**Kick-off: round two-deck, two-wheel-drive robot chassis**

We supply a wholesaler that sells robot kits to schools and re-tenders every year. It wants a rolling base on which pupils mount their own controller, motor driver and cells. We plan 10,000 kits a year. Total cost, with tooling spread over three years, must stay under EUR 8 a kit.

**Use**
- Indoors on smooth, level floors and tables, 10 to 35 °C.
- Carries 1 kg on the upper deck, its centre up to 20 mm ahead of or behind the middle.
- At least 0.45 m/s with that load, on 6 V. The two motors may draw 12 W together at a start.
- Turns on the spot about the middle of its decks.

**Size and mass**
- Assembled, it goes into a storage tray 170 × 170 mm and 95 mm high.
- At most 400 g without cells and boards.

**What pupils add**
- A controller board up to 75 × 55 mm on top, on M3 fixings.
- Cells and wiring between the decks: at least 20 mm of clear height everywhere.
- Bare boards may touch the decks, so these mustn't conduct.
- Board patterns change most years. New fixing positions mustn't need new tooling.
- Later, wheel-speed sensing with the wholesaler's slotted light sensor: body 14 × 6 mm, gap 5 mm. It must resolve 12 mm of travel or better.

**Assembly**
- Pupils build it with a cross-head screwdriver, a small spanner and scissors. No soldering or glue.
- Teachers want the drive visible from above.

Layout, materials, processes and suppliers are open.

## Design

**1. What the floor and the load ask**

I allow 345 g for the base. With 1 kg on top, the weight is 1.345 × 9.81 = 13.2 N, or 6.6 N a wheel when the load is centred. Rolling drag at an assumed 5% is 0.66 N, so each 65 mm wheel needs 0.66 / 2 × 0.0325 = 0.011 N m.

**2. Axle through the middle, a caster at each end**

Turning about the middle puts the axle on the decks' centre line. A single rear caster would be cheaper, but a load 20 mm ahead of the axle would drop the robot on its nose. So there are two.

Plain skids lose too. With the load forward, even a skid near the deck's edge carries 9.81 × 20 / 65 = 3 N. At a friction of 0.25 it drags with 0.75 N. That leaves about 0.5 N of the wheels' continuous 1.2 N, and their own rolling needs all of it. I use swivelling rollers.

The front swivel is 41 mm ahead of the axle. With its 16 mm trail and 12.5 mm radius the roller reaches 69.5 mm, inside the 70 mm deck edge, so nothing sticks out under a front sensor. The price is that it trails only 25 mm ahead of the axle when driving forward. The rear swivel is 49 mm behind; its roller stands 33 mm behind the axle in reverse.

**3. Wheels let into the lower deck**

Wheels outside an uncut 140 mm disc would make the robot more than 140 + 2 × 27 = 194 mm wide. The lower deck is therefore cut back to 90 mm at the wheels, which brings the width to 152 mm. The cut-outs are 76 mm long; at deck height the tyre takes 61 mm. The upper deck has the same outline: a full round would leave only 12 mm over the tyres, not the 20 asked.

Gearboxes on top of the lower deck would fill the cell space and put the deck's underside at 18 mm, too low for the casters. Hung below, they put it at 44 mm.

**4. A bought gearmotor**

Our own gear train would need moulds for every gear, which works against the cost aim. The standard 1:48 plastic gearmotor gives 200 rpm free and 0.08 N m stalled at 6 V.

- Continuous torque is a quarter of stall, 0.02 N m, against 0.011 needed.
- Speed there is 150 rpm: π × 0.065 × 150 / 60 = 0.51 m/s. At the same 150 rpm a 50 mm wheel gives 0.39 m/s; it would reach the target only with light drag.
- At a 1:120 ratio the same motor runs at 80 rpm free, or 0.27 m/s.
- The wheel's load bends the acetal shaft at its shoulder: 6.6 N × 19.8 mm / 10 mm³ = 13 MPa. Acetal yields near 65 MPa, but this load reverses every turn, so a loaded endurance run is needed.

Two stalled motors draw 2 A, which is the 12 W allowed.

**5. Clear acrylic decks, 3 mm**

The decks must insulate, show the drive and change without tooling. Laser-cut clear acrylic does all three. Moulded decks would need a new tool for a new pattern. Aluminium conducts and hides the drive, and at 3 mm it would add more than 90 g and break the mass limit.

- Upper deck: 10 N midway between pillar rows 82 mm apart gives 205 N mm. The section through the centre hole and two slots keeps 29 mm of width: 205 / 43.5 mm³ = 4.7 MPa.
- Lower deck: the front pillars carry 7.4 N, 41 mm from the axle. The section across the sensor openings and tie holes keeps 49 mm: 303 / 74 mm³ = 4.1 MPa.

Acrylic is usually kept under about 10 MPa for lasting tension. Slot ends and sharp corners can more than double these sums, so the sensor openings' corners must be rounded and loaded decks watched for crazing.

Slots 3.5 mm wide take M3 screws at any place along them. Brass pillars 30 mm long leave 25 mm over the tallest thing on the lower deck; 20 mm pillars would leave 15.

**6. Hanging the gearboxes**

Each gearbox is bolted between two acrylic tabs that drop through the lower deck, cut from the decks' offcuts. Its top bears on the deck, which takes the wheel's load directly. The wheel stands outboard and tries to tip the gearbox. The moulded top slopes away from its seam, where it touches the deck, so the inner tab is pulled down with up to 6.6 × 29.9 / 10.9 = 18 N, which its head takes at 18 / (2 × 1.8 × 3) = 1.7 MPa.

The outer bolt heads end 1.6 mm from the tyre. The two rear pillar screws lie over the motors. Pan heads 2.4 mm high would foul them, so these two have 1 mm heads.

**7. Wheels and speed discs**

An empty robot puts at most 1.7 N on each tyre and pushes with 0.62 N, which needs a friction of at least 0.36. Bare hard plastic can't be trusted for that, so a natural rubber tyre is stretched over an ABS rim. Flats on the shaft drive the wheel and crush ribs hold it, without a screw.

A disc with twenty slots sits on each shaft's inner end: π × 65 / 20 = 10.2 mm a slot. It stands 6.25 mm from the gearbox, so the 14 mm sensor clears gearbox and deck by 0.5 mm.

**8. Casters**

A pressed plate and a drawn fork, both 1 mm steel, hold sixteen 3 mm balls between two grooves. The roller stands outside the ball ring, so its load, up to 9.81 × 20 / 25 = 7.8 N, tilts the fork; a shouldered rivet holds it.

With the balls seated, the rollers are 0.2 mm off the floor. The swivel's 0.3 mm of play lets them hang down to it, so neither lifts a tyre. Spacers of 12 mm bring the plates to the right height. At 0.08 N m their nuts pull with 80 / (0.2 × 3) = 133 N on about 10 mm² of acrylic, or 14 MPa, so the holes are a close 3.2 mm.

Four feet catch a robot that tips over a trailing roller. Each is a 40 mm nylon pillar under the lower deck with a pan head in its end, 1.6 mm off the floor. The front pair stands 56 mm ahead of the axle and the rear pair 57.5 mm behind, all at least 1.9 mm outside the rollers' swing. Over the front roller, 25 mm ahead, the robot leans 1.6 / 31, or 3°, before they touch; bare pillars, 4 mm up, would allow 7°.

**9. Leads**

Each motor has a red and a black 26 AWG lead, soldered at the factory and ending in a keyed plug. They run inboard past the rear caster, are tied through two oval holes to spare the solder tags, and rise through round holes in both decks.

**Making**
- Decks and tabs: laser-cut acrylic, no tooling.
- Rim and disc: moulded ABS. The rim needs two slides for the channel between its lips.
- Tyre: moulded natural rubber, round a loose core.
- Caster plate and fork: pressed DC01 steel, zinc plated.
- Swivel rivet and roller axle: cold headed.
- Roller: moulded polypropylene.
- Bought: gearmotors, balls, pillars, spacers, feet, screws, nuts, plugs, fuses, tie.

**Assembly**
1. The factory puts discs on gearmotors and tyres on rims, and rivets the casters.
2. Screw the pillars to the lower deck first, since the motors will cover two of the screws.
3. Drop in the tabs, lift each gearmotor between its pair and bolt it. Use no liquid thread locker: it crazes acrylic.
4. Fit spacers, nuts, casters and feet, swinging the front fork aside for two screws.
5. Pass the plugs up and tie the leads.
6. Push on the wheels, screw on the upper deck and draw the plugs through.

To change a gearmotor, cut the tie, free its plug, pull the wheel and undo two bolts.

**Check against the brief**
- Tray: met, at 152 × 147.5 × 84.5 mm with the rear roller trailing and the plugs laid down.
- Mass: 345 g estimated with the feet but without the fuses; to be weighed with them.
- Payload: deck strength aside, met standing and at steady speed. With the front roller trailing and slightly swung, the load's centre is only about 4 mm inside the tipping line, so hard stops are to be tested. The whole weight's centre, about 10 mm inside and at least 70 mm up, tips onto the feet above 9.81 × 10 / 70 = 1.4 m/s² at best. The motors can brake at 3.7, so the driver must ramp its stops and reversals. About 0.3 kg on the foremost slot, 63 mm ahead, tips the robot onto its front feet. Even 1 kg there doesn't take it over them: the whole weight's centre is then 63 / 1.345 = 47 mm ahead, and about 5 mm more in the lean, against the feet's 56 mm.
- Speed: 0.51 m/s at rated torque and 6 V at the motors; the drag and the driver's voltage loss are to be tested.
- Start power: 12 W at the nominal 1 A a motor, so not shown for stronger ones. The supplier must state the highest stall current, or the driver limit it.
- Turning about the middle: met.
- Clear height: met, 25 mm, but missed where the four leads rise. They must move outside the decks' edge unless the wholesaler, still to be asked, allows them. Neither deck reaches over the tyres.
- Board: 75 × 55 mm fits between the pillar screws. The slots run one way only, so some patterns will catch two screws or need another hole, which we must laser-cut, as pupils have no drill.
- Non-conducting decks, visible drive, new patterns without tooling: met. The lower deck's steel nuts and screw heads conduct, and still need insulating caps.
- Speed sensing: resolution met, 10.2 mm; fixing missed. A holder that keeps the sensor's gap centred on the disc has to be worked out, for which the wholesaler must give the sensor's height and fixing holes.
- Pupils' tools: met on paper; to be tried in a class.
- 10 to 35 °C: met, as acrylic and ABS soften only above about 80 °C.
- Cost: not costed. Bought gearmotors, untooled decks and offcut tabs serve it. Quotes, with tools spread over 30,000 kits, have to be added up before release.

Weak spots: a stalled motor burns within a minute, so the pupils' driver must limit each to 0.5 A. Many school drivers can't, so each motor needs a self-resetting fuse in its factory-soldered leads; a rating that lets a start through and cuts off a stall has to be worked out and tried. Only the crush ribs hold the wheels on. Pushing one on takes an estimated 45 N; what pulls it off is still to be tested. The lower deck has 1.5 mm webs beside the sensor openings; shorter tie holes must widen them.

I haven't yet drawn the fuses, a fixing for the sensors, the rounded corners, the shorter tie holes, the insulating caps or the moved leads into the model that follows. I won't release it without the fuses.

design.py (build123d, millimetres) builds the pieces and their assembly, and ends with product, the parts list, where each made piece names the folder of its shop programs. Its other words: bodies: what moves as one, the first standing still; joins: how the copies of a body hold; joints: a tree, each at 0 in the pose drawn; flexible: thin and springy; couples: gears, screws, belts and cables; rolls: how it runs on the floor; cables: drawn only; order: each copy with the way it comes from, and how far; show: about six seconds of the product at work; along: threaded on before the wire is fixed; in_place: wound, tied or threaded where it sits; carries: the load of its use; yearly: how many are made in a year; spec: the ratings, loads, sizes and flows of such a product; drives: what moves each axis; tools: tool points with their payload. Part 1 of 2:

FILE: design.py
"""Round two-deck robot chassis: two geared wheels, two swivel casters. x is the axle, +y is forward."""
from math import acos, cos, degrees, pi, radians, sin, sqrt, tan

from build123d import *


SIDES = {"left": -1, "right": 1}
DRAFT = 1  # degrees, on moulded walls
FINE_DRAFT = 0.6  # degrees, on cores and seats
LEAD_IN = 0.3  # chamfer of shafts, dowels and bores
EDGE_R = 0.8  # on moulded edges that show

# Wheel
TYRE_D = 65
TYRE_W = 27
TRACK = 125
TYRE_CROWN = 0.7  # the tread falls by this toward each shoulder
TYRE_SHOULDER_R = 2
TYRE_WALL = 2.4
TYRE_STRETCH = 1.2  # the beads are moulded this much under the rim's diameters
TYRE_WEB = (2.6, 3.2)  # foot and root of the ring web inside, which stands on the barrel and carries the tread
TYRE_INSIDE_R = 1
TREAD_PITCHES = 25
TREAD_DEPTH = 1
TREAD_GROOVE, TREAD_NOTCH = 1.3, 1.8
TREAD_RIB = 6.2  # the two outer ring grooves from the middle
TREAD_SLANT = 40
RIM_D = 51.5
RIM_W = 27
RIM_LIP, RIM_LIP_R = 1.3, 0.5
RIM_STEP_D, RIM_STEP = 48, 0.5  # the ring sunk inside the outer lip
RIM_LEAN = 0.2  # of the lips' inner faces, the bore's mouth and the centre cap
BARREL_D = 48.6
RIM_WALL = 1.5
LEDGE_D = 42
SPOKES = 5
SPOKE_FACE = 12  # from the wheel's middle plane
SPOKE_BACK = 6
SPOKE_TIP_W = 4.8
SPOKE_ROOT_R = 11
SPOKE_BLEND, SPOKE_EDGE_R = 3, 0.5
DIMPLE_AT, DIMPLE_D, DIMPLE_DEPTH = 15.5, 1.6, 0.3  # one on each spoke
DISH_D = 16
DISH_FLOOR_D = 13
HUB_D = 8.6
HUB_CORE_D = 3
HUB_CAP = 11  # top of the centre cap from the middle plane
HUB_GAP = 0.7  # between the gearbox's side and the hubs of wheel and encoder disc
SOCKET_PLAY = 0.05  # wheel and encoder disc on the shaft, all round
CRUSH_RIB_D, CRUSH_GRIP = 0.6, 0.2  # a rib on each flat of their sockets, and its grip across both
CRUSH_LEAD = 1.5  # the ribs' pointed ends
WHEEL_RIB_L, DISC_RIB_L = 6, 3  # about 45 N to push a wheel on and 20 N for a disc
RUNNING = 0.2  # play of moulded and pierced bores

# Gearmotor, bought whole: the standard TT 1:48 with a shaft on both sides
FREE_RPM, STALL_TORQUE = 200, 0.08  # at 6 V; N m
BOX_H = 23
BOX_T = 18.8
BOX_NOSE = 11.3
BOX_TAIL = 26.3
BOX_NOSE_R = 4.5
BOX_TAIL_R = 0.8
BOX_EDGE_R = 0.6
BOX_WALL = 1.4
NECK_END = 37.5
NECK_D = 22.6
NECK_T = 17.6
LUG_L, LUG_W, LUG_T, LUG_HOLE = 5, 5.2, 3.2, 2.4
PEG_D, PEG_H = 4.4, 2
SHAFT_RING_D, SHAFT_RING_H = 7.4, 0.4
HOOK_AT, HOOK_L, HOOK_W, HOOK_H = 30, 4.5, 4.8, 1.5
MOUNT_AT = 20.5
MOUNT_PITCH = 17.5
MOUNT_HOLE = 3.2
BOX_SCREW_AT = (-23.3, 5.4)
BOX_SCREW_D, BOX_SCREW_L, BOX_SCREW_HEAD = 2, 14, (3.8, 1.66)
BOX_SCREW_SEAT_D, BOX_SCREW_SINK = 4.1, 2
SEAT_WALL = 0.7  # round the screw heads, inside the cover
BOX_SCREW_CLEAR = 2.2
POST_WALL = 1.1
ROOM_CORNER_R, ROOM_FLOOR_R = 0.6, 0.3
DOWEL_AT, DOWEL_D, DOWEL_H = (-6.5, 9.5), 1.6, 2
SLEEVE_D = 8.2
CROWN_PAD_AT, CROWN_PAD_D = 7.4, 2  # backs the crown gear opposite the motor's pinion
SHAFT_D, SHAFT_FLAT, SHAFT_OUT = 5.4, 3.7, 9
SHAFT_CORE_D = 1.7  # in the middle
GEAR_PLAY = 0.1  # of the gears and the shaft in their bores: the centres open by 0.15 at most, for a contact ratio over 1.15
END_PLAY = 0.1
SEAT_PLAY = 0.1  # of parts that lie still in a moulded seat

# Its gear train, 47.6 to 1; levels are measured from the gearbox's seam
MODULE = 0.5
PRESSURE_ANGLE = 20
SHIFT = 0.35  # plus on the small pinions, minus on their wheels
ROOT_ROUND = 0.1  # height of the round between two teeth
BACKLASH = 0.1  # taken off the wheels
Z_MOTOR, Z_CROWN = 9, 28
Z_PINION, Z_WHEEL = 10, 35  # second and last stage
Z_SECOND, Z_THIRD = 20, 25
PIN_D, PIN_L = 2, 18
PINION_L, PINION_GRIP = 5, 0.03  # on the motor's knurled shaft
CROWN_LEVELS = (-4.4, -3.1, -1.95, 3.2)  # back, roots, tips, end of its pinion
CROWN_RADII, CROWN_DISC_D = (6.6, 7, 7.6, 8.2), 16.6  # its teeth from end to end, all within the motor's pinion
SECOND_LEVELS = (-1.4, 1.6, 5.2)  # back, end of wheel, end of pinion
THIRD_LEVELS = (3.3, 5, 7.9)  # clears the motor's pinion at any length of shaft
OUTPUT_LEVELS = (5.3, 7.8, 7.9)  # back, end of wheel, end of collar
CENTRES = MODULE * (Z_PINION + Z_WHEEL) / 2

# Its motor: the standard size 130
MOTOR_D, MOTOR_FLATS = 20.1, 15.1
CAN_L, CAP_L = 20, 5
CAN_WALL, CAP_WALL = 0.5, 1
MOTOR_BOSS_D, MOTOR_BOSS_H = 6.1, 1.6
CAP_BOSS_D, CAP_BOSS_H, CAP_EDGE_R = 10, 1.5, 1.6
CAP_KEY_W, CAP_KEY_L = 3.6, 1.8
CRIMP_W, CRIMP_L, CRIMP_DEPTH = 2, 0.9, 0.6  # the can's two tabs, and their channels in the cap
ROTOR_SHAFT_D, ROTOR_SHAFT_OUT = 2, 9
ROTOR_TAIL = 0.8  # out of the rear boss
BUSH_D, BUSH_L = 4.5, 1.6
ARMATURE_D, ARMATURE_L, ARMATURE_AT = 12.6, 8, -9
POLE_W, POLE_SHOE, POLE_GAP, ARMATURE_HUB_D = 1.8, 0.9, 1.6, 4
COIL_T, COIL_SPAN = 1.3, (2.1, 4.7)
MAGNET_L, MAGNET_W, AIR_GAP = 12, 11, 0.3
COMMUTATOR_D, COMMUTATOR_SPAN = 3.6, (-23.6, -16)
BRUSH_T, BRUSH_W, BRUSH_AT = 0.2, 2, -22
TAG_AT, TAG_OUT = 5, 2.2
STRAP_T, STRAP_W, STRAP_R = 1, 7, 3.2
STRAP_HEAD_W, STRAP_HEAD_L, STRAP_BAR = 10, 13, 2
STRAP_EYE_D = 15  # round the rear boss; it bears on the back of the cap
STRAP_PULL = 0.3  # moulded this much short, so that it presses the motor onto its seat

# Encoder disc
DISC_D, DISC_T = 25.5, 2.5
DISC_HUB_WALL = 1.2
DISC_SLOTS, DISC_SLOT_W, DISC_SLOT_SPAN = 20, 1.3, (7.4, 11)
LIGHT_FORK_W, LIGHT_FORK_ROOM = 14, 0.5  # the user's standard light fork (ITR9606, 5 gap; TCST1103 is smaller) and its room to the gearbox

# Decks, tabs and pillars
SHEET = 3
DECK_D = 140
PILLAR_L = 30
PILLAR_AT = (34, 41)
HEX_AF = 4.7
THREAD_DEPTH = 8
M3, M3_PITCH, M3_CLEAR = 3, 0.5, 3.4
SCREW_L, CASTER_SCREW_L, BOLT_L = 8, 6, 30
PAN_HEAD = (5.6, 2.4)
LOW_HEAD = (6, 1)  # under the rear pillars, where a pan head would press the motor down
NUT_AF, NUT_H = 5.5, 2.4
SPACER_L, SPACER_STUD = 12, 6
WAIST_W = 90
CUTOUT_L = 76
EAR_R, EAR_LEAN = 3, 6  # the ears' inner edges lean away from the wheel
CROSS_BAR, CROSS_ARM = (7, 20), (LIGHT_FORK_W + 2 * LIGHT_FORK_ROOM, 8)
OVAL_AT, OVAL = 4, (5.4, 4)
CABLE_HOLE_AT, CABLE_HOLE_D = 17.5, 17.5
SMALL_HOLE, LARGE_HOLE = 3.2, 4
SPACER_HOLE = 3.2  # close on the stud, for a seat of 10 mm2 all round: 14 MPa on the acrylic at the nuts' 0.08 N m
LOWER_SMALL_HOLES = [(0, 56), (0, 66), (20, 56), (23.5, 61), (43.5, 50),
                     (8, -53.5), (22.5, -53.5), (23, -60.5), (43.5, -50)]  # and their mirror images
FOOT_L = 40
FEET_AT = [(33.5, 56), (32.5, -57.5)]  # and their mirror images; outside the rollers' swing and behind the motors' shafts
SPARE_HOLES_AT = 52.5  # four M4 holes on the caster's pattern
TAB_W, TAB_L, TAB_R = 12, 29, 2
TAB_HEAD_W, TAB_HEAD_H = 16, 5
TAB_SLOT_L = 5
TAB_PLAY = 0.4  # takes up the sheet's thickness and the kerf
UPPER_HOLE_D = 20
SLOT_W = 3.5
UPPER_SLOTS = [(-22, 22, 63), (-22, 22, 56.5), (-22, 22, 41), (-22, 22, -48),  # from x, to x, at y
               (-41, -20.5, 26), (-41, -20.5, 15), (-41, -20.5, 1), (-41, -20.5, -10.5), (-41, -15, -20.5), (-41, -19, -35),
               (20.5, 41, 26), (30, 41, 15), (20.5, 41, 1), (20.5, 41, -10.5), (15, 41, -20.5), (30, 41, -35),
               (-22.5, -13, -63), (13, 22.5, -63), (-38, -33, 55.5), (33, 38, 55.5)]
BOARD_HOLES = [(17, 21), (24, 16.5), (25.5, -32.5), (20.5, -35), (-19, 21), (-26, -28)]

# Caster; levels are measured from the top of its plate
CASTERS = {"rear": (-49, -5), "front": (41, -90)}  # place along y, and how far the fork is swung
CASTER_SHEET = 1
PLATE_L, PLATE_W, PLATE_R, PLATE_WAIST = 38, 32, 4, 2
CASTER_HOLES, CASTER_HOLE_D = (30, 24), 3.6
PLATE_DISH, PLATE_DISH_D, PLATE_DISH_FLOOR_D = 1.5, 29.6, 25.4
RACE_D = 16.5
RACE_SLOPE = 40
RACE_PLAY = 0.1  # groove radius over the ball's; the grooves are greased and left as pressed
BALLS, BALL_D, BALL_LEVEL = 16, 3, -2.7
PRESS_R = 1.5  # middle of the sheet
FORK_D, FORK_W, FORK_TOP = 26, 18, -3.2
FORK_EDGE_R, FORK_BLEND, FORK_SKIRT = 2, 3, -8
LEG_EYE_R, LEG_BACK, LEG_FRONT = 4.6, 64, 45  # the leg's edges rise at these angles
TRAIL = 16
ROLLER_LIFT = 0.2  # unloaded; tyres and shafts give more, so both rollers run on the floor, and the casters' 0.3 of play leaves the weight on the tyres
ROLLER_D, ROLLER_W, ROLLER_CROWN = 25, 13, 0.9
ROLLER_HUB_D, ROLLER_HUB_W = 8, 15.4
ROLLER_RECESS_D, ROLLER_WEB = 18, 2.8
GATE_SINK_AT, GATE_SINK_D, GATE_SINK = 3.2, 2.2, 0.5  # in one end of the hub, for the gate's scar
KING_HEAD, KING_SET = (10, 1.2), (8, 1)
KING_SHOULDER_D, KING_TAIL_D = 6, 4.8
AXLE_HEAD, AXLE_SET = (8, 1.2), (6, 1)
AXLE_D, AXLE_TAIL_D = 4, 3.4
RIVET_PLAY = 0.1  # in the pierced holes
SWIVEL_PLAY = 0.3  # between the king rivet's head and the fork
RIVET_EDGE = 0.4

# Motor leads, 170 long, and their JST PH plugs; 65 can be drawn out above the upper deck
LEAD_D = 1.1
LEAD_WAY = [(20.5, -40), (18, -31)]  # between the motor and the caster's spacer
LEAD_Z, LEAD_BEND, LEAD_PITCH = 38, 5, 1.2
LEAD_BOW = 30  # their slack, between the decks
PLUG, PLUG_PITCH, PLUG_AT = (5.8, 6.9, 4.5), 2, (3.3, -35)
TIE_W, TIE_T, TIE_SPAN, TIE_HEAD = 2.5, 1, 5, (5, 4.7, 3.6)  # through the two ovals, relieves the solder tags

# The stack
AXLE_Z = TYRE_D / 2
LOWER_Z = AXLE_Z + BOX_H / 2
LOWER_TOP = LOWER_Z + SHEET
UPPER_Z = LOWER_TOP + PILLAR_L
UPPER_TOP = UPPER_Z + SHEET
CASTER_Z = LOWER_Z - SPACER_L
ROLLER_LEVEL = ROLLER_D / 2 + ROLLER_LIFT - CASTER_Z
BOX_X = WAIST_W / 2 - SHEET - BOX_T / 2
TAB_X = [BOX_X + way * (BOX_T + SHEET) / 2 for way in (-1, 1)]
BOX_INSIDE = BOX_T / 2 - BOX_WALL
SHAFT_END = BOX_T / 2 + SHAFT_OUT
HUB_END = BOX_X + BOX_T / 2 + HUB_GAP - TRACK / 2
SOCKET_FLOOR = BOX_X + SHAFT_END - TRACK / 2
DISC_AT = BOX_X - BOX_T / 2 - CROSS_ARM[0] / 2
DISC_HUB_H = BOX_X - BOX_T / 2 - HUB_GAP - DISC_AT - DISC_T / 2  # stops on the shaft's shoulder
PIN_FOOT = -BOX_INSIDE
PINION_AT = ROTOR_SHAFT_OUT - PINION_L  # flush with the shaft's end
STRAP_BOW = BOX_TAIL + CAN_L + CAP_L - STRAP_PULL  # its inside, from the output axis
PLATE_FLOOR = -PLATE_DISH - CASTER_SHEET

UP = (Align.CENTER, Align.CENTER, Align.MIN)
DOWN = (Align.CENTER, Align.CENTER, Align.MAX)


def polar(r, angle):
    return r * cos(radians(angle)), r * sin(radians(angle))


def both_sides(points):
    """The points and their mirror images across the y axis."""
    return sorted({(way * x, y) for x, y in points for way in (-1, 1)})


def both_edges(x, y):
    return [(x, y), (x, -y)]


def caster_holes(at):
    return both_sides([(CASTER_HOLES[0] / 2, at + way * CASTER_HOLES[1] / 2) for way in (-1, 1)])


PILLARS = both_sides(both_edges(*PILLAR_AT))
FEET = both_sides(FEET_AT)
SPACERS = [hole for at, _ in CASTERS.values() for hole in caster_holes(at)]


def flatted(d, flats, level=0):
    """A circle with two flats that face +y and -y."""
    with BuildSketch(Plane.XY.offset(level), mode=Mode.PRIVATE) as section:
        Circle(d / 2)
        Rectangle(d + 1, flats, mode=Mode.INTERSECT)
    return section.sketch


def core_pin(d, tip, root):
    """A moulded hole along z, of diameter d at the level tip and wider by its draft at the level root."""
    with BuildPart(Plane((0, 0, tip), z_dir=(0, 0, root - tip)), mode=Mode.PRIVATE) as pin:
        Cone(d / 2, d / 2 + abs(root - tip) * tan(radians(FINE_DRAFT)), abs(root - tip), align=UP)
    return pin.part


# ---------------------------------------------------------------- decks and tabs

def deck_outline():
    """Both decks' round, cut back to the waist at the wheels."""
    with BuildSketch(mode=Mode.PRIVATE) as plan:
        Circle(DECK_D / 2)
        mouth = CUTOUT_L / 2 + (DECK_D - WAIST_W) / 2 * tan(radians(EAR_LEAN))
        with PolarLocations(0, 2):  # wheel cut-outs
            Polygon((WAIST_W / 2, -CUTOUT_L / 2), (DECK_D / 2 + 1, -mouth), (DECK_D / 2 + 1, mouth), (WAIST_W / 2, CUTOUT_L / 2), align=None, mode=Mode.SUBTRACT)
        fillet([v for v in plan.vertices() if abs(v.X) > WAIST_W / 2 + 1], EAR_R)
    return plan.sketch


def make_lower_deck():
    with BuildPart() as deck:
        with BuildSketch():
            add(deck_outline())
            with Locations(both_sides([(x, -MOUNT_AT) for x in TAB_X])):  # tab slots and edge notches
                Rectangle(SHEET + TAB_PLAY, TAB_W + TAB_PLAY, mode=Mode.SUBTRACT)
            with Locations(both_sides([(DISC_AT, 0)])):  # room for the encoder discs and light forks
                Rectangle(*CROSS_BAR, mode=Mode.SUBTRACT)
                Rectangle(*CROSS_ARM, mode=Mode.SUBTRACT)
            with Locations(both_sides([(OVAL_AT, 0)])):
                SlotOverall(*OVAL, mode=Mode.SUBTRACT)
        extrude(amount=SHEET)
        with Locations((0, CABLE_HOLE_AT)):
            Hole(CABLE_HOLE_D / 2)
        with Locations(PILLARS):
            Hole(M3_CLEAR / 2)
        with Locations(SPACERS):
            Hole(SPACER_HOLE / 2)
        with Locations(caster_holes(SPARE_HOLES_AT)):
            Hole(LARGE_HOLE / 2)
        with Locations(both_sides(LOWER_SMALL_HOLES + FEET_AT)):
            Hole(SMALL_HOLE / 2)
    return deck.part


def make_upper_deck():
    with BuildPart() as deck:
        with BuildSketch():
            add(deck_outline())
            for start, end, y in UPPER_SLOTS:
                with Locations(((start + end) / 2, y)):
                    SlotOverall(end - start, SLOT_W, mode=Mode.SUBTRACT)
        extrude(amount=SHEET)
        Hole(UPPER_HOLE_D / 2)
        with Locations(PILLARS):
            Hole(M3_CLEAR / 2)
        with Locations(BOARD_HOLES):
            Hole(SMALL_HOLE / 2)
    return deck.part


def make_motor_tab():
    """Origin under the head, which lies on the lower deck."""
    axle = AXLE_Z - LOWER_TOP
    with BuildPart() as tab:
        with BuildSketch() as plan:
            Rectangle(TAB_HEAD_W, TAB_HEAD_H, align=(Align.CENTER, Align.MIN))
            Rectangle(TAB_W, TAB_L, align=(Align.CENTER, Align.MAX))
            rows = plan.vertices().group_by(Axis.Y)
            fillet(rows[0] + rows[-1], TAB_R)
            with Locations((0, axle + MOUNT_PITCH / 2)):
                SlotOverall(TAB_SLOT_L, M3_CLEAR, rotation=90, mode=Mode.SUBTRACT)
        extrude(amount=SHEET)
        with Locations((0, axle - MOUNT_PITCH / 2)):
            Hole(M3_CLEAR / 2)
    return tab.part


# ---------------------------------------------------------------- bought: the gearmotor's housing

def neck_body(d, thick, start, end):
    """Half of a flat-sided round along x, above the seam."""
    with BuildPart(mode=Mode.PRIVATE) as neck:
        with BuildSketch(Plane.YZ.offset(start)):
            Circle(d / 2)
            Rectangle(d + 1, thick / 2, align=(Align.CENTER, Align.MIN), mode=Mode.INTERSECT)
        extrude(amount=end - start)
    return neck.part


def gearbox_plan(inset):
    with BuildSketch(mode=Mode.PRIVATE) as plan:
        with Locations(((BOX_NOSE - BOX_TAIL) / 2, 0)):
            Rectangle(BOX_NOSE + BOX_TAIL - 2 * inset, BOX_H - 2 * inset)
        fillet(plan.vertices().group_by(Axis.X)[-1], BOX_NOSE_R - inset)
        if inset < BOX_TAIL_R:
            fillet(plan.vertices().group_by(Axis.X)[0], BOX_TAIL_R - inset)
    return plan.sketch


def gearbox_room():
    """The room for the gears: inside the wall, less the screw and dowel posts."""
    mount_r, screw_r = MOUNT_HOLE / 2 + POST_WALL, BOX_SCREW_CLEAR / 2 + POST_WALL
    with BuildSketch(mode=Mode.PRIVATE) as room:
        add(gearbox_plan(BOX_WALL))
        for way in (-1, 1):
            for x, y, r in ((-MOUNT_AT, MOUNT_PITCH / 2, mount_r), (*BOX_SCREW_AT, screw_r)):
                with Locations((x + r - BOX_H / 2, way * (y - r + BOX_H / 2))):
                    RectangleRounded(BOX_H, BOX_H, r, mode=Mode.SUBTRACT)
            with Locations((DOWEL_AT[0], way * (DOWEL_AT[1] + DOWEL_D))):
                SlotCenterToCenter(2 * DOWEL_D, DOWEL_D + 2 * POST_WALL, rotation=90, mode=Mode.SUBTRACT)
        offset(amount=-ROOM_CORNER_R, kind=Kind.INTERSECTION)
        offset(amount=ROOM_CORNER_R)
    return room.sketch


def gearbox_half():
    """What case and cover share. Origin on the output axis at the seam, the nose toward +x."""
    with BuildPart(mode=Mode.PRIVATE) as half:
        with BuildSketch():
            with Locations((-NECK_END, 0)):
                Rectangle(NECK_END - BOX_TAIL + 1, BOX_H + 1, align=(Align.MIN, Align.CENTER))
        extrude(amount=BOX_T / 2, taper=DRAFT)
        add(neck_body(NECK_D, NECK_T, -NECK_END - 1, -BOX_TAIL + 1), mode=Mode.INTERSECT)
        extrude(gearbox_plan(0), BOX_T / 2, taper=DRAFT)
        fillet(half.faces().sort_by(Axis.Z)[-1].edges(), BOX_EDGE_R)
        with BuildPart(mode=Mode.SUBTRACT) as room:
            extrude(gearbox_room(), BOX_INSIDE, taper=DRAFT)
            fillet(room.faces().sort_by(Axis.Z)[-1].edges(), ROOM_FLOOR_R)
        with BuildPart(mode=Mode.SUBTRACT):  # cradle for the motor, which seats on the tail wall
            with BuildSketch():
                with Locations((MOTOR_FLATS / 2 * tan(radians(DRAFT)) - BOX_TAIL, 0)):
                    Rectangle(BOX_TAIL, BOX_H, align=(Align.MAX, Align.CENTER))
            extrude(amount=BOX_T / 2, taper=DRAFT)
            add(neck_body(MOTOR_D + SEAT_PLAY, MOTOR_FLATS + SEAT_PLAY, -NECK_END - 1, 0), mode=Mode.INTERSECT)
        with Locations((-BOX_TAIL, 0, 0)):
            Cylinder((MOTOR_BOSS_D + SEAT_PLAY) / 2, 2 * MOTOR_BOSS_H + SEAT_PLAY, rotation=(0, 90, 0), mode=Mode.SUBTRACT)
        with BuildSketch():  # nose lug
            with Locations((BOX_NOSE + (LUG_L - 1) / 2, 0)):
                RectangleRounded(LUG_L + 1, LUG_W, BOX_EDGE_R)
            with Locations((BOX_NOSE + LUG_L / 2, 0)):
                Circle(LUG_HOLE / 2, mode=Mode.SUBTRACT)
        extrude(amount=LUG_T / 2)
        with BuildSketch(Plane.XZ):  # hook for the strap, with its lead-in
            Polygon((-HOOK_AT, NECK_T / 2), (-HOOK_AT, NECK_T / 2 + HOOK_H), (-HOOK_AT - HOOK_H, NECK_T / 2 + HOOK_H),
                    (-HOOK_AT - HOOK_L, NECK_T / 2), align=None)
        extrude(amount=HOOK_W / 2, both=True)
        with Locations((0, 0, BOX_T / 2)):
            Cylinder(SHAFT_RING_D / 2, SHAFT_RING_H, align=UP)
        with Locations(both_edges(-MOUNT_AT, MOUNT_PITCH / 2)):
            add(core_pin(MOUNT_HOLE, BOX_T / 2, 0), mode=Mode.SUBTRACT)
    return half.part


def make_gearbox_case():
    """The half toward the wheel, with the long bearing and the screws' threads."""
    crown_seat, second_seat = -CROWN_LEVELS[0] + END_PLAY, -SECOND_LEVELS[0] + END_PLAY
    with BuildPart() as case:
        add(gearbox_half())
        with BuildSketch(Plane.XY.offset(BOX_INSIDE)):  # shaft sleeve
            Circle(SLEEVE_D / 2)
        extrude(amount=second_seat - BOX_INSIDE, taper=DRAFT)
        with Locations((-SHAFT_D / 4, 0, crown_seat + RUNNING)):  # cut back where the crown gear passes
            Box(SHAFT_D / 2 + 1, SLEEVE_D + 1, crown_seat, align=(Align.MAX, Align.CENTER, Align.MAX), mode=Mode.SUBTRACT)
        with BuildSketch(Plane.XY.offset(BOX_INSIDE)):  # seat of the gear pin, and the pad behind the crown's teeth
            with Locations((-CENTRES, 0)):
                Circle(PEG_D / 2)
            with Locations((-CENTRES - CROWN_PAD_AT, 0)):
                Circle(CROWN_PAD_D / 2)
        extrude(amount=crown_seat - BOX_INSIDE, taper=DRAFT)
        Hole((SHAFT_D + GEAR_PLAY) / 2)
        with Locations((-CENTRES, 0)):
            Cylinder(PIN_D / 2, -PIN_FOOT, align=UP, mode=Mode.SUBTRACT)
        with Locations(both_edges(*BOX_SCREW_AT)):
            Cylinder(BOX_SCREW_D / 2, BOX_INSIDE, align=UP, mode=Mode.SUBTRACT)
        with Locations(both_edges(*DOWEL_AT)):
            Cylinder((DOWEL_D + SEAT_PLAY) / 2, DOWEL_H + 1, align=UP, mode=Mode.SUBTRACT)
    return case.part


def make_gearbox_cover():
    """The half toward the middle of the robot, with the peg and the screw heads."""
    seat = BOX_T / 2 - BOX_SCREW_SINK
    with BuildPart() as cover:
        add(gearbox_half())
        with Locations([(x, y, seat - SEAT_WALL) for x, y in both_edges(*BOX_SCREW_AT)]):
            Cylinder(BOX_SCREW_SEAT_D / 2 + SEAT_WALL, BOX_INSIDE - seat + 2 * SEAT_WALL, align=UP)
        with Locations((-CENTRES, 0, BOX_T / 2)):
            Cylinder(PEG_D / 2, PEG_H, align=UP)
        fillet(cover.faces().sort_by(Axis.Z)[-1].edges(), BOX_EDGE_R)
        with Locations((-CENTRES, 0)):
            Cylinder(PIN_D / 2, PIN_FOOT + PIN_L + RUNNING, align=UP, mode=Mode.SUBTRACT)
        Hole((SHAFT_D + GEAR_PLAY) / 2)
        with Locations(both_edges(*BOX_SCREW_AT)):
            add(core_pin(BOX_SCREW_CLEAR, seat, 0), mode=Mode.SUBTRACT)
            add(core_pin(BOX_SCREW_SEAT_D, seat, BOX_T / 2), mode=Mode.SUBTRACT)
        with Locations(both_edges(*DOWEL_AT)):
            Cylinder(DOWEL_D / 2, DOWEL_H, align=DOWN)
        chamfer(cover.edges().group_by(Axis.Z)[0], LEAD_IN)
    return cover.part


def make_motor_strap():
    """Drawn about the gearbox's origin, its width along z."""
    tip, inside, bow = STRAP_BAR - HOOK_AT, NECK_T / 2, Plane.YZ.offset(-STRAP_BOW)
    with BuildPart(mode=Mode.PRIVATE) as outline:
        with BuildSketch(Plane.XZ):
            with Locations((tip, 0)):
                RectangleRounded(STRAP_HEAD_L, STRAP_HEAD_W, STRAP_T, align=(Align.MAX, Align.CENTER))
                Rectangle(STRAP_BOW, STRAP_W, align=(Align.MAX, Align.CENTER))
            with Locations((-HOOK_AT, 0)):  # windows that catch the hooks
                Rectangle(HOOK_L + 1, HOOK_W + 2 * RUNNING, align=(Align.MAX, Align.CENTER), mode=Mode.SUBTRACT)
        extrude(amount=BOX_H, both=True)
        with Locations(bow):
            Cylinder(STRAP_EYE_D / 2, 2 * STRAP_R)
            Hole((CAP_BOSS_D + RUNNING) / 2)
    with BuildPart() as strap:
        with BuildSketch():
            for wall, mode in ((STRAP_T, Mode.ADD), (0, Mode.SUBTRACT)):
                with Locations((-STRAP_BOW - wall, 0)):
                    RectangleRounded(STRAP_BOW, 2 * (inside + wall), STRAP_R + wall, align=(Align.MIN, Align.CENTER), mode=mode)
        extrude(amount=STRAP_EYE_D, both=True)
        add(outline.part, mode=Mode.INTERSECT)
    return strap.part


# ---------------------------------------------------------------- bought: its gears

def half_tooth(teeth, shift, thinning, r):
    """Half the angle, in radians, that an involute tooth takes at radius r."""
    pitch_r, alpha = MODULE * teeth / 2, radians(PRESSURE_ANGLE)
    there = acos(min(1, pitch_r * cos(alpha) / r))
    thickness = MODULE * (pi / 2 + 2 * shift * tan(alpha)) - thinning
    return thickness / (2 * pitch_r) + tan(alpha) - alpha - tan(there) + there


def spur(teeth, level, shift=0, thinning=0, turn=0):
    """The outline of a spur gear, with a tooth at the angle turn."""
    pitch_r = MODULE * teeth / 2
    root, tip = pitch_r + MODULE * (shift - 1.25), pitch_r + MODULE * (shift + 1)
    foot = root + ROOT_ROUND
    start = max(foot, pitch_r * cos(radians(PRESSURE_ANGLE)))

    def flank(r, way, at=0):
        return polar(r, at + way * degrees(half_tooth(teeth, shift, thinning, r)))

    with BuildLine(mode=Mode.PRIVATE) as tooth:
        for way in (-1, 1):
            if start > foot:
                Line(flank(foot, way), flank(start, way))
            ThreePointArc(flank(start, way), flank((start + tip) / 2, way), flank(tip, way))
        Line(flank(tip, -1), flank(tip, 1))
        ThreePointArc(flank(foot, 1), polar(root, 180 / teeth), flank(foot, -1, 360 / teeth))
    with BuildSketch(Plane.XY.offset(level), mode=Mode.PRIVATE) as gear:
        make_face([place * edge for place in PolarLocations(0, teeth, turn).local_locations for edge in tooth.edges()])
    return gear.sketch


def crown_tooth_section(r):
    """The crown gear's tooth at radius r: the rack that rolls on the motor pinion there."""
    rolling_r, base_r = r * Z_MOTOR / Z_CROWN, MODULE * Z_MOTOR / 2 * cos(radians(PRESSURE_ANGLE))
    slope = tan(acos(base_r / rolling_r))
    half = pi * r / Z_CROWN - rolling_r * half_tooth(Z_MOTOR, SHIFT, 0, rolling_r) - BACKLASH / 2
    levels = CROWN_LEVELS[1], min(CROWN_LEVELS[2], -base_r ** 2 / rolling_r)  # the tips fall at the inner end, clear of the pinion's roots
    with BuildSketch(Plane.YZ.offset(r), mode=Mode.PRIVATE) as section:
        root, tip = [(half - (level + rolling_r) * slope, level) for level in levels]
        Polygon(root, tip, (-tip[0], tip[1]), (-root[0], root[1]), align=None)
    return section.sketch


def make_motor_pinion():
    with BuildPart() as pinion:
        extrude(spur(Z_MOTOR, 0, SHIFT, turn=90), PINION_L)
        Hole((ROTOR_SHAFT_D - PINION_GRIP) / 2)
    return pinion.part


def make_crown_gear():
    back, roots, _, end = CROWN_LEVELS
    with BuildPart(mode=Mode.PRIVATE) as tooth:
        loft([crown_tooth_section(r) for r in CROWN_RADII], ruled=True)
    with BuildPart() as gear:
        with Locations((0, 0, back)):
            Cylinder(CROWN_DISC_D / 2, roots - back, align=UP)
        with PolarLocations(0, Z_CROWN):
            add(tooth.part)
        extrude(spur(Z_PINION, roots, SHIFT), end - roots)
        Hole((PIN_D + GEAR_PLAY) / 2)
    return gear.part


def make_second_gear():
    """Runs loose on the output shaft."""
    back, step, end = SECOND_LEVELS
    with BuildPart() as gear:
        extrude(spur(Z_WHEEL, back, -SHIFT, BACKLASH), step - back)
        extrude(spur(Z_SECOND, step), end - step)
        Hole((SHAFT_D + GEAR_PLAY) / 2)
    return gear.part


def make_third_gear():
    back, step, end = THIRD_LEVELS
    with BuildPart() as gear:
        extrude(spur(Z_THIRD, back, 0, BACKLASH, turn=180), step - back)
        extrude(spur(Z_PINION, step, SHIFT), end - step)
        Hole((PIN_D + GEAR_PLAY) / 2)
    return gear.part


def make_output_shaft():
    """The standard TT shaft, 5.4 across and 3.7 over the flats, moulded in one with the last wheel."""
    back, step, end = OUTPUT_LEVELS
    with BuildPart() as shaft:
        extrude(flatted(SHAFT_D, SHAFT_FLAT), SHAFT_END, both=True)
        chamfer(shaft.edges().group_by(Axis.Z)[0] + shaft.edges().group_by(Axis.Z)[-1], LEAD_IN)
        Cylinder(SHAFT_D / 2, BOX_T + 2 * HUB_GAP)
        extrude(spur(Z_WHEEL, back, -SHIFT, BACKLASH), step - back)
        with Locations((0, 0, step)):
            Cylinder(SLEEVE_D / 2, end - step, align=UP)
        for way in (-1, 1):
            add(core_pin(SHAFT_CORE_D, 0, way * SHAFT_END), mode=Mode.SUBTRACT)
    return shaft.part


# ---------------------------------------------------------------- encoder disc and wheel

def shaft_socket(mouth, depth, rib_length):
    """The room for the standard TT shaft, from the level mouth upward: the flats drive, and two pointed crush ribs at its far end hold."""
    def section(level, play):
        return flatted(SHAFT_D + play, SHAFT_FLAT + play, level)

    ribs = mouth + depth - rib_length
    wide = SOCKET_PLAY + 2 * (ribs - mouth) * tan(radians(FINE_DRAFT))
    with BuildPart(mode=Mode.PRIVATE) as socket:
        loft([section(mouth, wide + 2 * LEAD_IN), section(mouth + 2 * LEAD_IN, wide), section(ribs, SOCKET_PLAY)], ruled=True)
        extrude(section(ribs, SOCKET_PLAY), rib_length)
        with Locations([(x, y, ribs) for x, y in both_edges(0, (SHAFT_FLAT - CRUSH_GRIP + CRUSH_RIB_D) / 2)]):
            Cylinder(CRUSH_RIB_D / 2, rib_length, align=UP, mode=Mode.SUBTRACT)
            Cone(CRUSH_RIB_D / 6, CRUSH_RIB_D / 2, CRUSH_LEAD, align=DOWN, mode=Mode.SUBTRACT)
    return socket.part


def make_encoder_disc():
    """Origin on the face toward the gearbox, the hub below it."""
    inner, outer = DISC_SLOT_SPAN
    with BuildPart() as disc:
        with BuildSketch():
            Circle(DISC_D / 2)
            with PolarLocations((inner + outer) / 2, DISC_SLOTS):
                Rectangle(outer - inner, DISC_SLOT_W, mode=Mode.SUBTRACT)
        extrude(amount=DISC_T)
        extrude(flatted(SHAFT_D + 2 * DISC_HUB_WALL, SHAFT_FLAT + 2 * DISC_HUB_WALL), -DISC_HUB_H, taper=FINE_DRAFT)
        add(shaft_socket(-DISC_HUB_H, DISC_HUB_H + DISC_T, DISC_RIB_L), mode=Mode.SUBTRACT)
    return disc.part


def spoke_star(inset):
    tip_r = BARREL_D / 2 - RIM_WALL / 2
    with BuildSketch(Plane.XY.offset(SPOKE_BACK), mode=Mode.PRIVATE) as star:
        spread = degrees(SPOKE_TIP_W / 2 / tip_r)
        Polygon(*[polar(r, 360 * k / SPOKES + angle) for k in range(SPOKES)
                  for r, angle in ((tip_r, -spread), (tip_r, spread), (SPOKE_ROOT_R, 180 / SPOKES))], align=None)
        fillet([v for v in star.vertices() if sqrt(v.X ** 2 + v.Y ** 2) < SPOKE_ROOT_R + 1], SPOKE_BLEND)
        if inset:
            offset(amount=-inset, kind=Kind.INTERSECTION)
    return star.sketch


def make_rim():
    """Origin in the wheel's middle plane, the spokes toward +z."""
    edge, barrel, lip = RIM_W / 2, BARREL_D / 2, RIM_D / 2
    bore, floor, lean = barrel - RIM_WALL, SPOKE_BACK + RIM_WALL, tan(radians(FINE_DRAFT))
    with BuildPart() as rim:
        extrude(spoke_star(0), SPOKE_FACE - SPOKE_BACK)
        draft(rim.faces().sort_by(Axis.Z)[1:-1], Plane.XY.offset(SPOKE_BACK), DRAFT)
        fillet(rim.faces().sort_by(Axis.Z)[-1].edges(), SPOKE_EDGE_R)
        with BuildSketch(Plane.XZ) as section:  # barrel with two lips and the ledge behind the spokes
            Polygon((LEDGE_D / 2, SPOKE_BACK), (bore, SPOKE_BACK), (bore + lean * (edge + SPOKE_BACK), -edge), (lip, -edge),
                    (lip, RIM_LIP - edge), (barrel, RIM_LIP + RIM_LEAN - edge), (barrel, edge - RIM_LIP - RIM_LEAN), (lip, edge - RIM_LIP),
                    (lip, edge), (RIM_STEP_D / 2 + RIM_LEAN, edge), (RIM_STEP_D / 2, edge - RIM_STEP), (bore + RIM_STEP, edge - RIM_STEP),
                    (bore + RIM_LEAN / 2, SPOKE_FACE + RIM_STEP), (bore, floor), (LEDGE_D / 2 + RIM_LEAN / 2, floor), align=None)
            fillet(section.vertices().group_by(Axis.Y)[-1], RIM_LIP_R)
        revolve(axis=Axis.Z)
        extrude(spoke_star(RIM_WALL), SPOKE_FACE - floor, taper=DRAFT, mode=Mode.SUBTRACT)  # the spokes are hollow behind
        with Locations((0, 0, SPOKE_FACE)), PolarLocations(DIMPLE_AT, SPOKES):
            Cone(DIMPLE_D / 2 - DIMPLE_DEPTH, DIMPLE_D / 2, DIMPLE_DEPTH, align=DOWN, mode=Mode.SUBTRACT)
        with Locations((0, 0, SPOKE_BACK)):  # dish round the centre cap
            Cone(DISH_FLOOR_D / 2 + RIM_WALL / 2, DISH_D / 2 + RIM_WALL / 2, SPOKE_FACE - floor, align=UP)
        with Locations((0, 0, floor)):
            Cone(DISH_FLOOR_D / 2, DISH_D / 2, SPOKE_FACE - floor, align=UP, mode=Mode.SUBTRACT)
        with BuildSketch(Plane.XZ) as section:  # hub and centre cap
            Polygon((0, HUB_END), (HUB_D / 2 - lean * (SPOKE_BACK - HUB_END), HUB_END), (HUB_D / 2, SPOKE_BACK), (HUB_D / 2, floor),
                    (HUB_D / 2 - RIM_LEAN, HUB_CAP), (0, HUB_CAP), align=None)
            fillet(section.vertices().group_by(Axis.Y)[-1].sort_by(Axis.X)[-1], EDGE_R)
        revolve(axis=Axis.Z)
        add(shaft_socket(HUB_END, SOCKET_FLOOR - HUB_END, WHEEL_RIB_L), mode=Mode.SUBTRACT)
        add(core_pin(HUB_CORE_D, HUB_CAP - RIM_WALL, SOCKET_FLOOR), mode=Mode.SUBTRACT)
    return rim.part


def tyre_section(inset):
    """The tyre's section out to the tread, or to a surface that lies inset under it."""
    r, side = TYRE_D / 2 - inset, TYRE_W / 2 - inset
    bead, seat, heel = (BARREL_D - TYRE_STRETCH) / 2, (RIM_D - TYRE_STRETCH) / 2, RIM_W / 2 - RIM_LIP
    with BuildSketch(Plane.XZ, mode=Mode.PRIVATE) as section:
        with BuildLine():
            ThreePointArc((r - TYRE_CROWN, -side), (r, 0), (r - TYRE_CROWN, side))
            if inset:
                Polyline((r - TYRE_CROWN, side), (bead - 1, side - 1), (bead - 1, 1 - side), (r - TYRE_CROWN, -side))
            else:
                wall = [(r - TYRE_CROWN, side), (RIM_D / 2 + 1, side), (seat, side - RIM_LIP / 2), (seat, heel), (bead, heel - RIM_LEAN)]
                Polyline(*wall, *[(x, -z) for x, z in reversed(wall)])
        make_face()
        fillet(section.vertices().group_by(Axis.X)[-1], TYRE_INSIDE_R if inset else TYRE_SHOULDER_R)
    return section.sketch


def make_tyre():
    floor, side, step = TYRE_D / 2 - TREAD_DEPTH, TYRE_W / 2, 360 / TREAD_PITCHES
    fall = TYRE_CROWN * (TREAD_RIB / side) ** 2  # of the tread, at the outer ring grooves
    with BuildPart(mode=Mode.PRIVATE) as notch:  # between two shoulder blocks
        with BuildSketch(Plane.XZ):
            Polygon((floor, TREAD_RIB), (TYRE_D, TREAD_RIB), (TYRE_D, side + TREAD_DEPTH), (floor - TYRE_SHOULDER_R - TREAD_DEPTH, side + TREAD_DEPTH),
                    (floor - TYRE_CROWN, side - TYRE_SHOULDER_R), align=None)
        extrude(amount=TREAD_NOTCH / 2, both=True)
    with BuildPart(mode=Mode.PRIVATE) as chevron:  # across one of the two middle ribs
        with BuildSketch(Plane.YZ.offset(floor - fall)):
            run = TREAD_RIB * tan(radians(TREAD_SLANT))
            Polygon((-run / 2, 0), (TREAD_GROOVE - run / 2, 0), (TREAD_GROOVE + run / 2, TREAD_RIB), (run / 2, TREAD_RIB), align=None)
        extrude(amount=2 * TREAD_DEPTH)
    with BuildPart() as tyre:
        revolve(tyre_section(0), Axis.Z)
        revolve(tyre_section(TYRE_WALL), Axis.Z, mode=Mode.SUBTRACT)
        with BuildSketch(Plane.XZ):  # ring web
            foot, root = ((BARREL_D - TYRE_STRETCH) / 2, TYRE_WEB[0] / 2), ((TYRE_D - TYRE_WALL) / 2, TYRE_WEB[1] / 2)
            Polygon(*both_edges(*foot), *reversed(both_edges(*root)), align=None)
        revolve(axis=Axis.Z)
        with BuildSketch(Plane.XZ):  # three ring grooves
            with Locations([(floor - 2 * fall, z) for z in (-TREAD_RIB, 0, TREAD_RIB)]):
                Rectangle(2 * TREAD_DEPTH, TREAD_GROOVE, align=(Align.MIN, Align.CENTER))
        revolve(axis=Axis.Z, mode=Mode.SUBTRACT)
        for groove, phase in ((notch.part, 0), (chevron.part, step / 4)):
            with PolarLocations(0, TREAD_PITCHES, phase):
                add([groove, groove.mirror(Plane.XY).rotate(Axis.Z, step / 2)], mode=Mode.SUBTRACT)
    return tyre.part


# ---------------------------------------------------------------- caster

def pressed_section(points, radii):
    """A sheet's section about its middle line, for revolving."""
    with BuildSketch(Plane.XZ, mode=Mode.PRIVATE) as section:
        with BuildLine():
            FilletPolyline(*points, radius=radii)
        trace(line_width=CASTER_SHEET)
    return section.sketch


def race(land, way):
    """The middle line of a ball groove pressed up (1) or down (-1) from the level land, and its radii."""
    r = BALL_D / 2 + RACE_PLAY + CASTER_SHEET / 2
    apex = BALL_LEVEL + way * (r / cos(radians(RACE_SLOPE)) - RACE_PLAY)
    run = abs(apex - land) / tan(radians(RACE_SLOPE))
    return [(0, land), (RACE_D / 2 - run, land), (RACE_D / 2, apex), (RACE_D / 2 + run, land)], [PRESS_R, r, PRESS_R]


def plate_form():
    """The plate's pressed shape, before it is trimmed and pierced."""
    flange, floor = -CASTER_SHEET / 2, PLATE_FLOOR + CASTER_SHEET / 2
    points, radii = race(floor, 1)
    with BuildPart(mode=Mode.PRIVATE) as form:
        revolve(pressed_section(points + [(PLATE_DISH_FLOOR_D / 2, floor), (PLATE_DISH_D / 2, flange), (PLATE_L, flange)], radii + 2 * [PRESS_R]), Axis.Z)
    return form.part


def make_caster_plate():
    x, y = PLATE_L / 2, PLATE_W / 2
    with BuildPart() as plate:
        add(plate_form())
        with BuildSketch() as plan:
            with BuildLine():
                for way in (-1, 1):
                    Line((-x - PLATE_WAIST, way * y), (x + PLATE_WAIST, way * y))
                    ThreePointArc((way * (x + PLATE_WAIST), -y), (way * (x - PLATE_WAIST), 0), (way * (x + PLATE_WAIST), y))
            make_face()
            fillet(plan.vertices(), PLATE_R)
        extrude(amount=2 * PLATE_FLOOR, mode=Mode.INTERSECT)
        with Locations(caster_holes(0)):
            Hole(CASTER_HOLE_D / 2)
        Hole((KING_TAIL_D + RIVET_PLAY) / 2)
    return plate.part


def fork_plan(inset):
    with BuildSketch(Plane.XY.offset(FORK_TOP - inset), mode=Mode.PRIVATE) as plan:
        Circle(FORK_D / 2 - inset)
        Rectangle(FORK_W - 2 * inset, 2 * TRAIL - inset, align=(Align.CENTER, Align.MAX))
        fillet([v for v in plan.vertices() if -FORK_D / 2 < v.Y < -1], FORK_BLEND + inset)
        fillet(plan.vertices().group_by(Axis.Y)[0], FORK_W / 3 - inset)
    return plan.sketch


def fork_form():
    """The fork's drawn cup with its ball groove, before it is trimmed and pierced."""
    land, crown = FORK_TOP - CASTER_SHEET / 2, FORK_D / 2 - FORK_EDGE_R - RACE_PLAY
    points, radii = race(land, -1)
    with BuildPart(mode=Mode.PRIVATE) as form:
        extrude(fork_plan(0), -ROLLER_D)
        fillet(form.faces().sort_by(Axis.Z)[-1].edges(), FORK_EDGE_R)
        with BuildPart(mode=Mode.SUBTRACT) as room:
            extrude(fork_plan(CASTER_SHEET), -ROLLER_D)
            fillet(room.faces().sort_by(Axis.Z)[-1].edges(), FORK_EDGE_R - CASTER_SHEET)
        Cylinder(crown, ROLLER_D, mode=Mode.SUBTRACT)
        revolve(pressed_section(points + [(crown, land)], radii), Axis.Z)
    return form.part


def make_caster_fork():
    eye = Vector(-TRAIL, ROLLER_LEVEL)
    back, front = eye + polar(LEG_EYE_R, LEG_BACK + 90), eye + polar(LEG_EYE_R, LEG_FRONT - 90)
    with BuildPart() as fork:
        add(fork_form())
        with BuildSketch(Plane.YZ) as side:
            with BuildLine():
                ThreePointArc(back, eye + polar(LEG_EYE_R, 225), front)
                Polyline(back, (back.X - back.Y / tan(radians(LEG_BACK)), 0), (FORK_D, 0), (FORK_D, FORK_SKIRT),
                         (front.X + (FORK_SKIRT - front.Y) / tan(radians(LEG_FRONT)), FORK_SKIRT), front)
            make_face()
            fillet([v for v in side.vertices() if abs(v.Y - FORK_SKIRT) < 0.01 and v.X < FORK_D / 2], 2 * FORK_BLEND)
        extrude(amount=FORK_D, both=True, mode=Mode.INTERSECT)
        Hole((KING_SHOULDER_D + RUNNING) / 2)
        for way, d in ((-1, AXLE_D), (1, AXLE_TAIL_D)):
            with Locations(Plane((0, -TRAIL, ROLLER_LEVEL), z_dir=(way, 0, 0))):
                Cylinder((d + RIVET_PLAY) / 2, FORK_D, align=UP, mode=Mode.SUBTRACT)
    return fork.part


def shoulder_rivet(head, shoulder, tail, upset=None):
    """Each part is (diameter, length). The head lies under z = 0; without upset it is the rivet as headed."""
    with BuildPart(mode=Mode.PRIVATE) as rivet:
        Cylinder(head[0] / 2, head[1], align=DOWN)
        fillet(rivet.edges().group_by(Axis.Z)[0], RIVET_EDGE)
        Cylinder(shoulder[0] / 2, shoulder[1], align=UP)
        with Locations((0, 0, shoulder[1])):
            Cylinder(tail[0] / 2, tail[1], align=UP)
        if upset:
            with Locations((0, 0, shoulder[1] + tail[1])):
                Cylinder(upset[0] / 2, upset[1], align=UP)
            fillet(rivet.edges().group_by(Axis.Z)[-1], RIVET_EDGE)
    return rivet.part


KING_SEAT = FORK_TOP - CASTER_SHEET - SWIVEL_PLAY
KING_RIVET = (KING_HEAD, (KING_SHOULDER_D, PLATE_FLOOR - KING_SEAT), (KING_TAIL_D, CASTER_SHEET), KING_SET)
ROLLER_AXLE = (AXLE_HEAD, (AXLE_D, FORK_W - CASTER_SHEET), (AXLE_TAIL_D, CASTER_SHEET), AXLE_SET)


def make_king_rivet():
    with BuildPart() as rivet:
        add(shoulder_rivet(*KING_RIVET))
    return rivet.part


def make_roller_axle():
    with BuildPart() as axle:
        add(shoulder_rivet(*ROLLER_AXLE))
    return axle.part


def make_roller():
    r, side, hub, bore, lean = ROLLER_D / 2, ROLLER_W / 2, ROLLER_HUB_D / 2, (AXLE_D + RUNNING) / 2, LEAD_IN
    half = [(r - ROLLER_CROWN, side), (ROLLER_RECESS_D / 2, side), (ROLLER_RECESS_D / 2 - lean, ROLLER_WEB / 2), (hub + lean, ROLLER_WEB / 2),
            (hub, ROLLER_HUB_W / 2), (bore + LEAD_IN, ROLLER_HUB_W / 2),
            (bore + ROLLER_HUB_W / 2 * tan(radians(FINE_DRAFT)), ROLLER_HUB_W / 2 - LEAD_IN)]
    with BuildPart() as roller:
        with BuildSketch(Plane.XZ) as section:
            with BuildLine():
                ThreePointArc((r - ROLLER_CROWN, -side), (r, 0), (r - ROLLER_CROWN, side))
                Polyline(*half, (bore, 0), *[(x, -z) for x, z in reversed(half)])
            make_face()
            fillet([v for v in section.vertices() if v.X > hub + lean / 2], EDGE_R)
        revolve(axis=Axis.Z)
        with Locations((GATE_SINK_AT, 0, ROLLER_HUB_W / 2)):
            Cylinder(GATE_SINK_D / 2, GATE_SINK, align=DOWN, mode=Mode.SUBTRACT)
    return roller.part


# ---------------------------------------------------------------- bought: its motor, the front on z = 0

def motor_outline(inset, level):
    return flatted(MOTOR_D - 2 * inset, MOTOR_FLATS - 2 * inset, level)


def make_motor_can():
    with BuildPart() as can:
        extrude(motor_outline(0, 0), -CAN_L)
        fillet(can.faces().sort_by(Axis.Z)[-1].edges(), CAN_WALL)
        extrude(motor_outline(CAN_WALL, -CAN_WALL), -CAN_L, mode=Mode.SUBTRACT)
        Cylinder(MOTOR_BOSS_D / 2, MOTOR_BOSS_H, align=UP)
        Hole(BUSH_D / 2)
        with BuildSketch(Plane.YZ):  # notches for the cap's keys, with a tab in each
            with Locations((0, CAP_KEY_L - CAN_L)):
                Rectangle(CAP_KEY_W, CAP_KEY_L, align=(Align.CENTER, Align.MAX))
                Rectangle(CRIMP_W, CRIMP_L, align=(Align.CENTER, Align.MAX), mode=Mode.SUBTRACT)
        extrude(amount=MOTOR_D, both=True, mode=Mode.SUBTRACT)
    return can.part


def make_motor_magnet():
    with BuildPart() as magnet:
        with BuildSketch(Plane.XY.offset(ARMATURE_AT)):
            Circle(MOTOR_D / 2 - CAN_WALL)
            Circle(ARMATURE_D / 2 + AIR_GAP, mode=Mode.SUBTRACT)
            Rectangle(MOTOR_D, MAGNET_W, align=(Align.MIN, Align.CENTER), mode=Mode.INTERSECT)
        extrude(amount=MAGNET_L / 2, both=True)
    return magnet.part


def make_motor_bush():
    with BuildPart() as bush:
        Cylinder(BUSH_D / 2, BUSH_L, align=UP)
        Hole(ROTOR_SHAFT_D / 2 + 0.02)
    return bush.part


def make_motor_end_cap():
    back = -CAN_L - CAP_L
    with BuildPart() as cap:
        extrude(motor_outline(0, -CAN_L), -CAP_L)
        fillet(cap.faces().sort_by(Axis.Z)[0].edges(), CAP_EDGE_R)
        extrude(motor_outline(CAN_WALL, -CAN_L), CAP_KEY_L)
        extrude(flatted(MOTOR_D, CAP_KEY_W, -CAN_L), CAP_KEY_L)
        extrude(motor_outline(CAN_WALL + CAP_WALL, back + CAP_WALL), CAP_L + CAP_KEY_L, mode=Mode.SUBTRACT)
        with Locations((0, 0, back)):
            Cylinder(CAP_BOSS_D / 2, CAP_BOSS_H, align=DOWN)
        fillet(cap.faces().sort_by(Axis.Z)[0].edges(), CAN_WALL)
        Hole(BUSH_D / 2)
        with Locations(both_sides([(MOTOR_D / 2, 0)])):
            Box(2 * CRIMP_DEPTH, CRIMP_W, -back, align=DOWN, mode=Mode.SUBTRACT)
        with Locations([(x, MOTOR_FLATS / 2, BRUSH_AT) for x in (-TAG_AT, TAG_AT)]):
            Box(BRUSH_T, MOTOR_FLATS / 2, BRUSH_W, mode=Mode.SUBTRACT)
    return cap.part


def make_motor_brush():
    """A leaf on the commutator, in one with its solder tag."""
    leaf, end = COMMUTATOR_D / 2, MOTOR_FLATS / 2 + TAG_OUT
    line = [(leaf, -1), (leaf, 1), (TAG_AT - BRUSH_T / 2, 3), (TAG_AT - BRUSH_T / 2, end)]
    with BuildPart() as brush:
        with BuildSketch():
            Polygon(*[(x + BRUSH_T, y) for x, y in line], *reversed(line), align=None)
        extrude(amount=BRUSH_W / 2, both=True)
    return brush.part

def make_motor_armature():
    """Shaft and three-pole stack."""
    with BuildPart() as armature:
        with BuildSketch(Plane.XY.offset(ARMATURE_AT)):
            Circle(ARMATURE_D / 2)
            Circle(ARMATURE_D / 2 - POLE_SHOE, mode=Mode.SUBTRACT)
            with PolarLocations(ARMATURE_D / 2, 3, 60):
                Rectangle(ARMATURE_D / 2, POLE_GAP, mode=Mode.SUBTRACT)
            with PolarLocations(0, 3):
                Rectangle((ARMATURE_D - POLE_SHOE) / 2, POLE_W, align=(Align.MIN, Align.CENTER))
            Circle(ARMATURE_HUB_D / 2)
        extrude(amount=ARMATURE_L / 2, both=True)
        with Locations((0, 0, ROTOR_SHAFT_OUT)):
            Cylinder(ROTOR_SHAFT_D / 2, ROTOR_SHAFT_OUT + CAN_L + CAP_L + CAP_BOSS_H + ROTOR_TAIL, align=DOWN)
        chamfer(armature.edges().group_by(Axis.Z)[0] + armature.edges().group_by(Axis.Z)[-1], 0.2)
        with Locations((0, 0, -END_PLAY)):  # thrust collar
            Cylinder(COMMUTATOR_D / 2, BUSH_L, align=DOWN)
    return armature.part


def make_motor_coil():
    with BuildPart() as coil:
        with BuildSketch(Plane.YZ.offset(COIL_SPAN[0])):
            with Locations((0, ARMATURE_AT)):
                RectangleRounded(POLE_W + 2 * COIL_T, ARMATURE_L + 2 * COIL_T, COIL_T)
                Rectangle(POLE_W, ARMATURE_L, mode=Mode.SUBTRACT)
        extrude(amount=COIL_SPAN[1] - COIL_SPAN[0])
    return coil.part


def make_motor_commutator():
    back, front = COMMUTATOR_SPAN
    with BuildPart() as commutator:
        with BuildSketch(Plane.XY.offset(back)):
            Circle(COMMUTATOR_D / 2)
            Circle(ROTOR_SHAFT_D / 2, mode=Mode.SUBTRACT)
            with PolarLocations(COMMUTATOR_D / 2, 3, 30):
                Rectangle(3 * BRUSH_T, BRUSH_T, mode=Mode.SUBTRACT)
        extrude(amount=front - back)
    return commutator.part


# ---------------------------------------------------------------- bought: small parts

def cross_screw(d, length, head, point=0.35):
    width, height = head
    with BuildPart(mode=Mode.PRIVATE) as screw:
        Cylinder(width / 2, height, align=UP)
        fillet(screw.edges().group_by(Axis.Z)[-1], 0.55 * height)
        Cylinder(d / 2, length, align=DOWN)
        chamfer(screw.edges().group_by(Axis.Z)[0], point)
        with Locations((0, 0, height)), PolarLocations(0, 2, 0, 180):
            Box(0.55 * width, 0.13 * width, 0.6 * height, align=DOWN, mode=Mode.SUBTRACT)
    return screw.part


def make_screw():
    return cross_screw(M3, SCREW_L, PAN_HEAD)


def make_caster_screw():
    return cross_screw(M3, CASTER_SCREW_L, PAN_HEAD)


def make_low_head_screw():
    return cross_screw(M3, SCREW_L, LOW_HEAD)


def make_motor_bolt():
    return cross_screw(M3, BOLT_L, PAN_HEAD)


def make_gearbox_screw():
    return cross_screw(BOX_SCREW_D, BOX_SCREW_L, BOX_SCREW_HEAD, 0.7)


def hexagon(af, length):
    with BuildPart(mode=Mode.PRIVATE) as bar:
        Cylinder(0.59 * af, length, align=UP)
        chamfer(bar.edges().filter_by(GeomType.CIRCLE), 0.08 * af)
        with BuildSketch():
            RegularPolygon(af / 2, 6, major_radius=False)
        extrude(amount=length, mode=Mode.INTERSECT)
    return bar.part


def make_nut():
    with BuildPart() as nut:
        add(hexagon(NUT_AF, NUT_H))
        Hole(M3 / 2)
    return nut.part


def standoff(af, length):
    with BuildPart(mode=Mode.PRIVATE) as bar:
        add(hexagon(af, length))
        with Locations((0, 0, 0), (0, 0, length - THREAD_DEPTH)):
            Cylinder(M3 / 2, THREAD_DEPTH, align=UP, mode=Mode.SUBTRACT)
    return bar.part


def make_pillar():
    return standoff(HEX_AF, PILLAR_L)


def make_foot():
    return standoff(NUT_AF, FOOT_L)


def make_caster_spacer():
    with BuildPart() as spacer:
        add(hexagon(HEX_AF, SPACER_L))
        Cylinder(M3 / 2, THREAD_DEPTH, align=UP, mode=Mode.SUBTRACT)
        with Locations((0, 0, SPACER_L)):
            Cylinder(M3 / 2, SPACER_STUD, align=UP)
        chamfer(spacer.edges().group_by(Axis.Z)[-1], LEAD_IN)
    return spacer.part


def make_gear_pin():
    with BuildPart() as pin:
        Cylinder(PIN_D / 2, PIN_L, align=UP)
        chamfer(pin.edges().filter_by(GeomType.CIRCLE), 0.2)
    return pin.part


def make_ball():
    with BuildPart() as ball:
        Sphere(BALL_D / 2)
    return ball.part


def make_motor_plug():
    """JST PH housing with two poles; the leads enter at y = 0."""
    width, length, height = PLUG
    with BuildPart() as plug:
        Box(width, length, height - 1, align=(Align.CENTER, Align.MAX, Align.MIN))
        Box(PLUG_PITCH, length - 1, height, align=(Align.CENTER, Align.MAX, Align.MIN))  # key
        with Locations([(x, y, (height - 1) / 2) for x in (-PLUG_PITCH / 2, PLUG_PITCH / 2) for y in (0, -length)]):
            Box(LEAD_D + RUNNING, length / 2, LEAD_D + RUNNING, mode=Mode.SUBTRACT)
    return plug.part


def make_cable_tie():
    """Drawn shut round the deck and the four leads, its tail cut off. Origin on top of the deck."""
    inside = SHEET + LEAD_D
    with BuildPart() as tie:
        with BuildSketch(Plane.XZ):
            with Locations((0, -inside / 2)):
                RectangleRounded(TIE_SPAN + 2 * TIE_T, inside + 2 * TIE_T, TIE_T)
                Rectangle(TIE_SPAN, inside, mode=Mode.SUBTRACT)
        extrude(amount=TIE_W / 2, both=True)
        with Locations(((TIE_SPAN + TIE_T) / 2, 0, -inside)):
            Box(*TIE_HEAD, align=DOWN)
    return tie.part


# ---------------------------------------------------------------- places

def along_axle(x, way, y=0, z=AXLE_Z):
    """Local z along the axle, local x forward."""
    return Plane((x, y, z), x_dir=(0, 1, 0), z_dir=(way, 0, 0)).location


FLIP = Rot(180, 0, 0)
GEARBOXES = [along_axle(side * BOX_X, -side) for side in SIDES.values()]
GEAR_PINS = [box * Pos(-CENTRES, 0, 0) for box in GEARBOXES]
MOTORS = [box * Plane((-BOX_TAIL, 0, 0), x_dir=(0, 1, 0), z_dir=(1, 0, 0)).location for box in GEARBOXES]
WHEELS = [along_axle(side * TRACK / 2, side) for side in SIDES.values()]
MOUNTS = [(side, AXLE_Z + way * MOUNT_PITCH / 2) for side in SIDES.values() for way in (-1, 1)]
PLATES = [Pos(0, at, CASTER_Z) for at, _ in CASTERS.values()]
FORKS = [Pos(0, at, CASTER_Z) * Rot(0, 0, swing) for at, swing in CASTERS.values()]
ROLLERS = [fork * along_axle(0, 1, -TRAIL, ROLLER_LEVEL) for fork in FORKS]
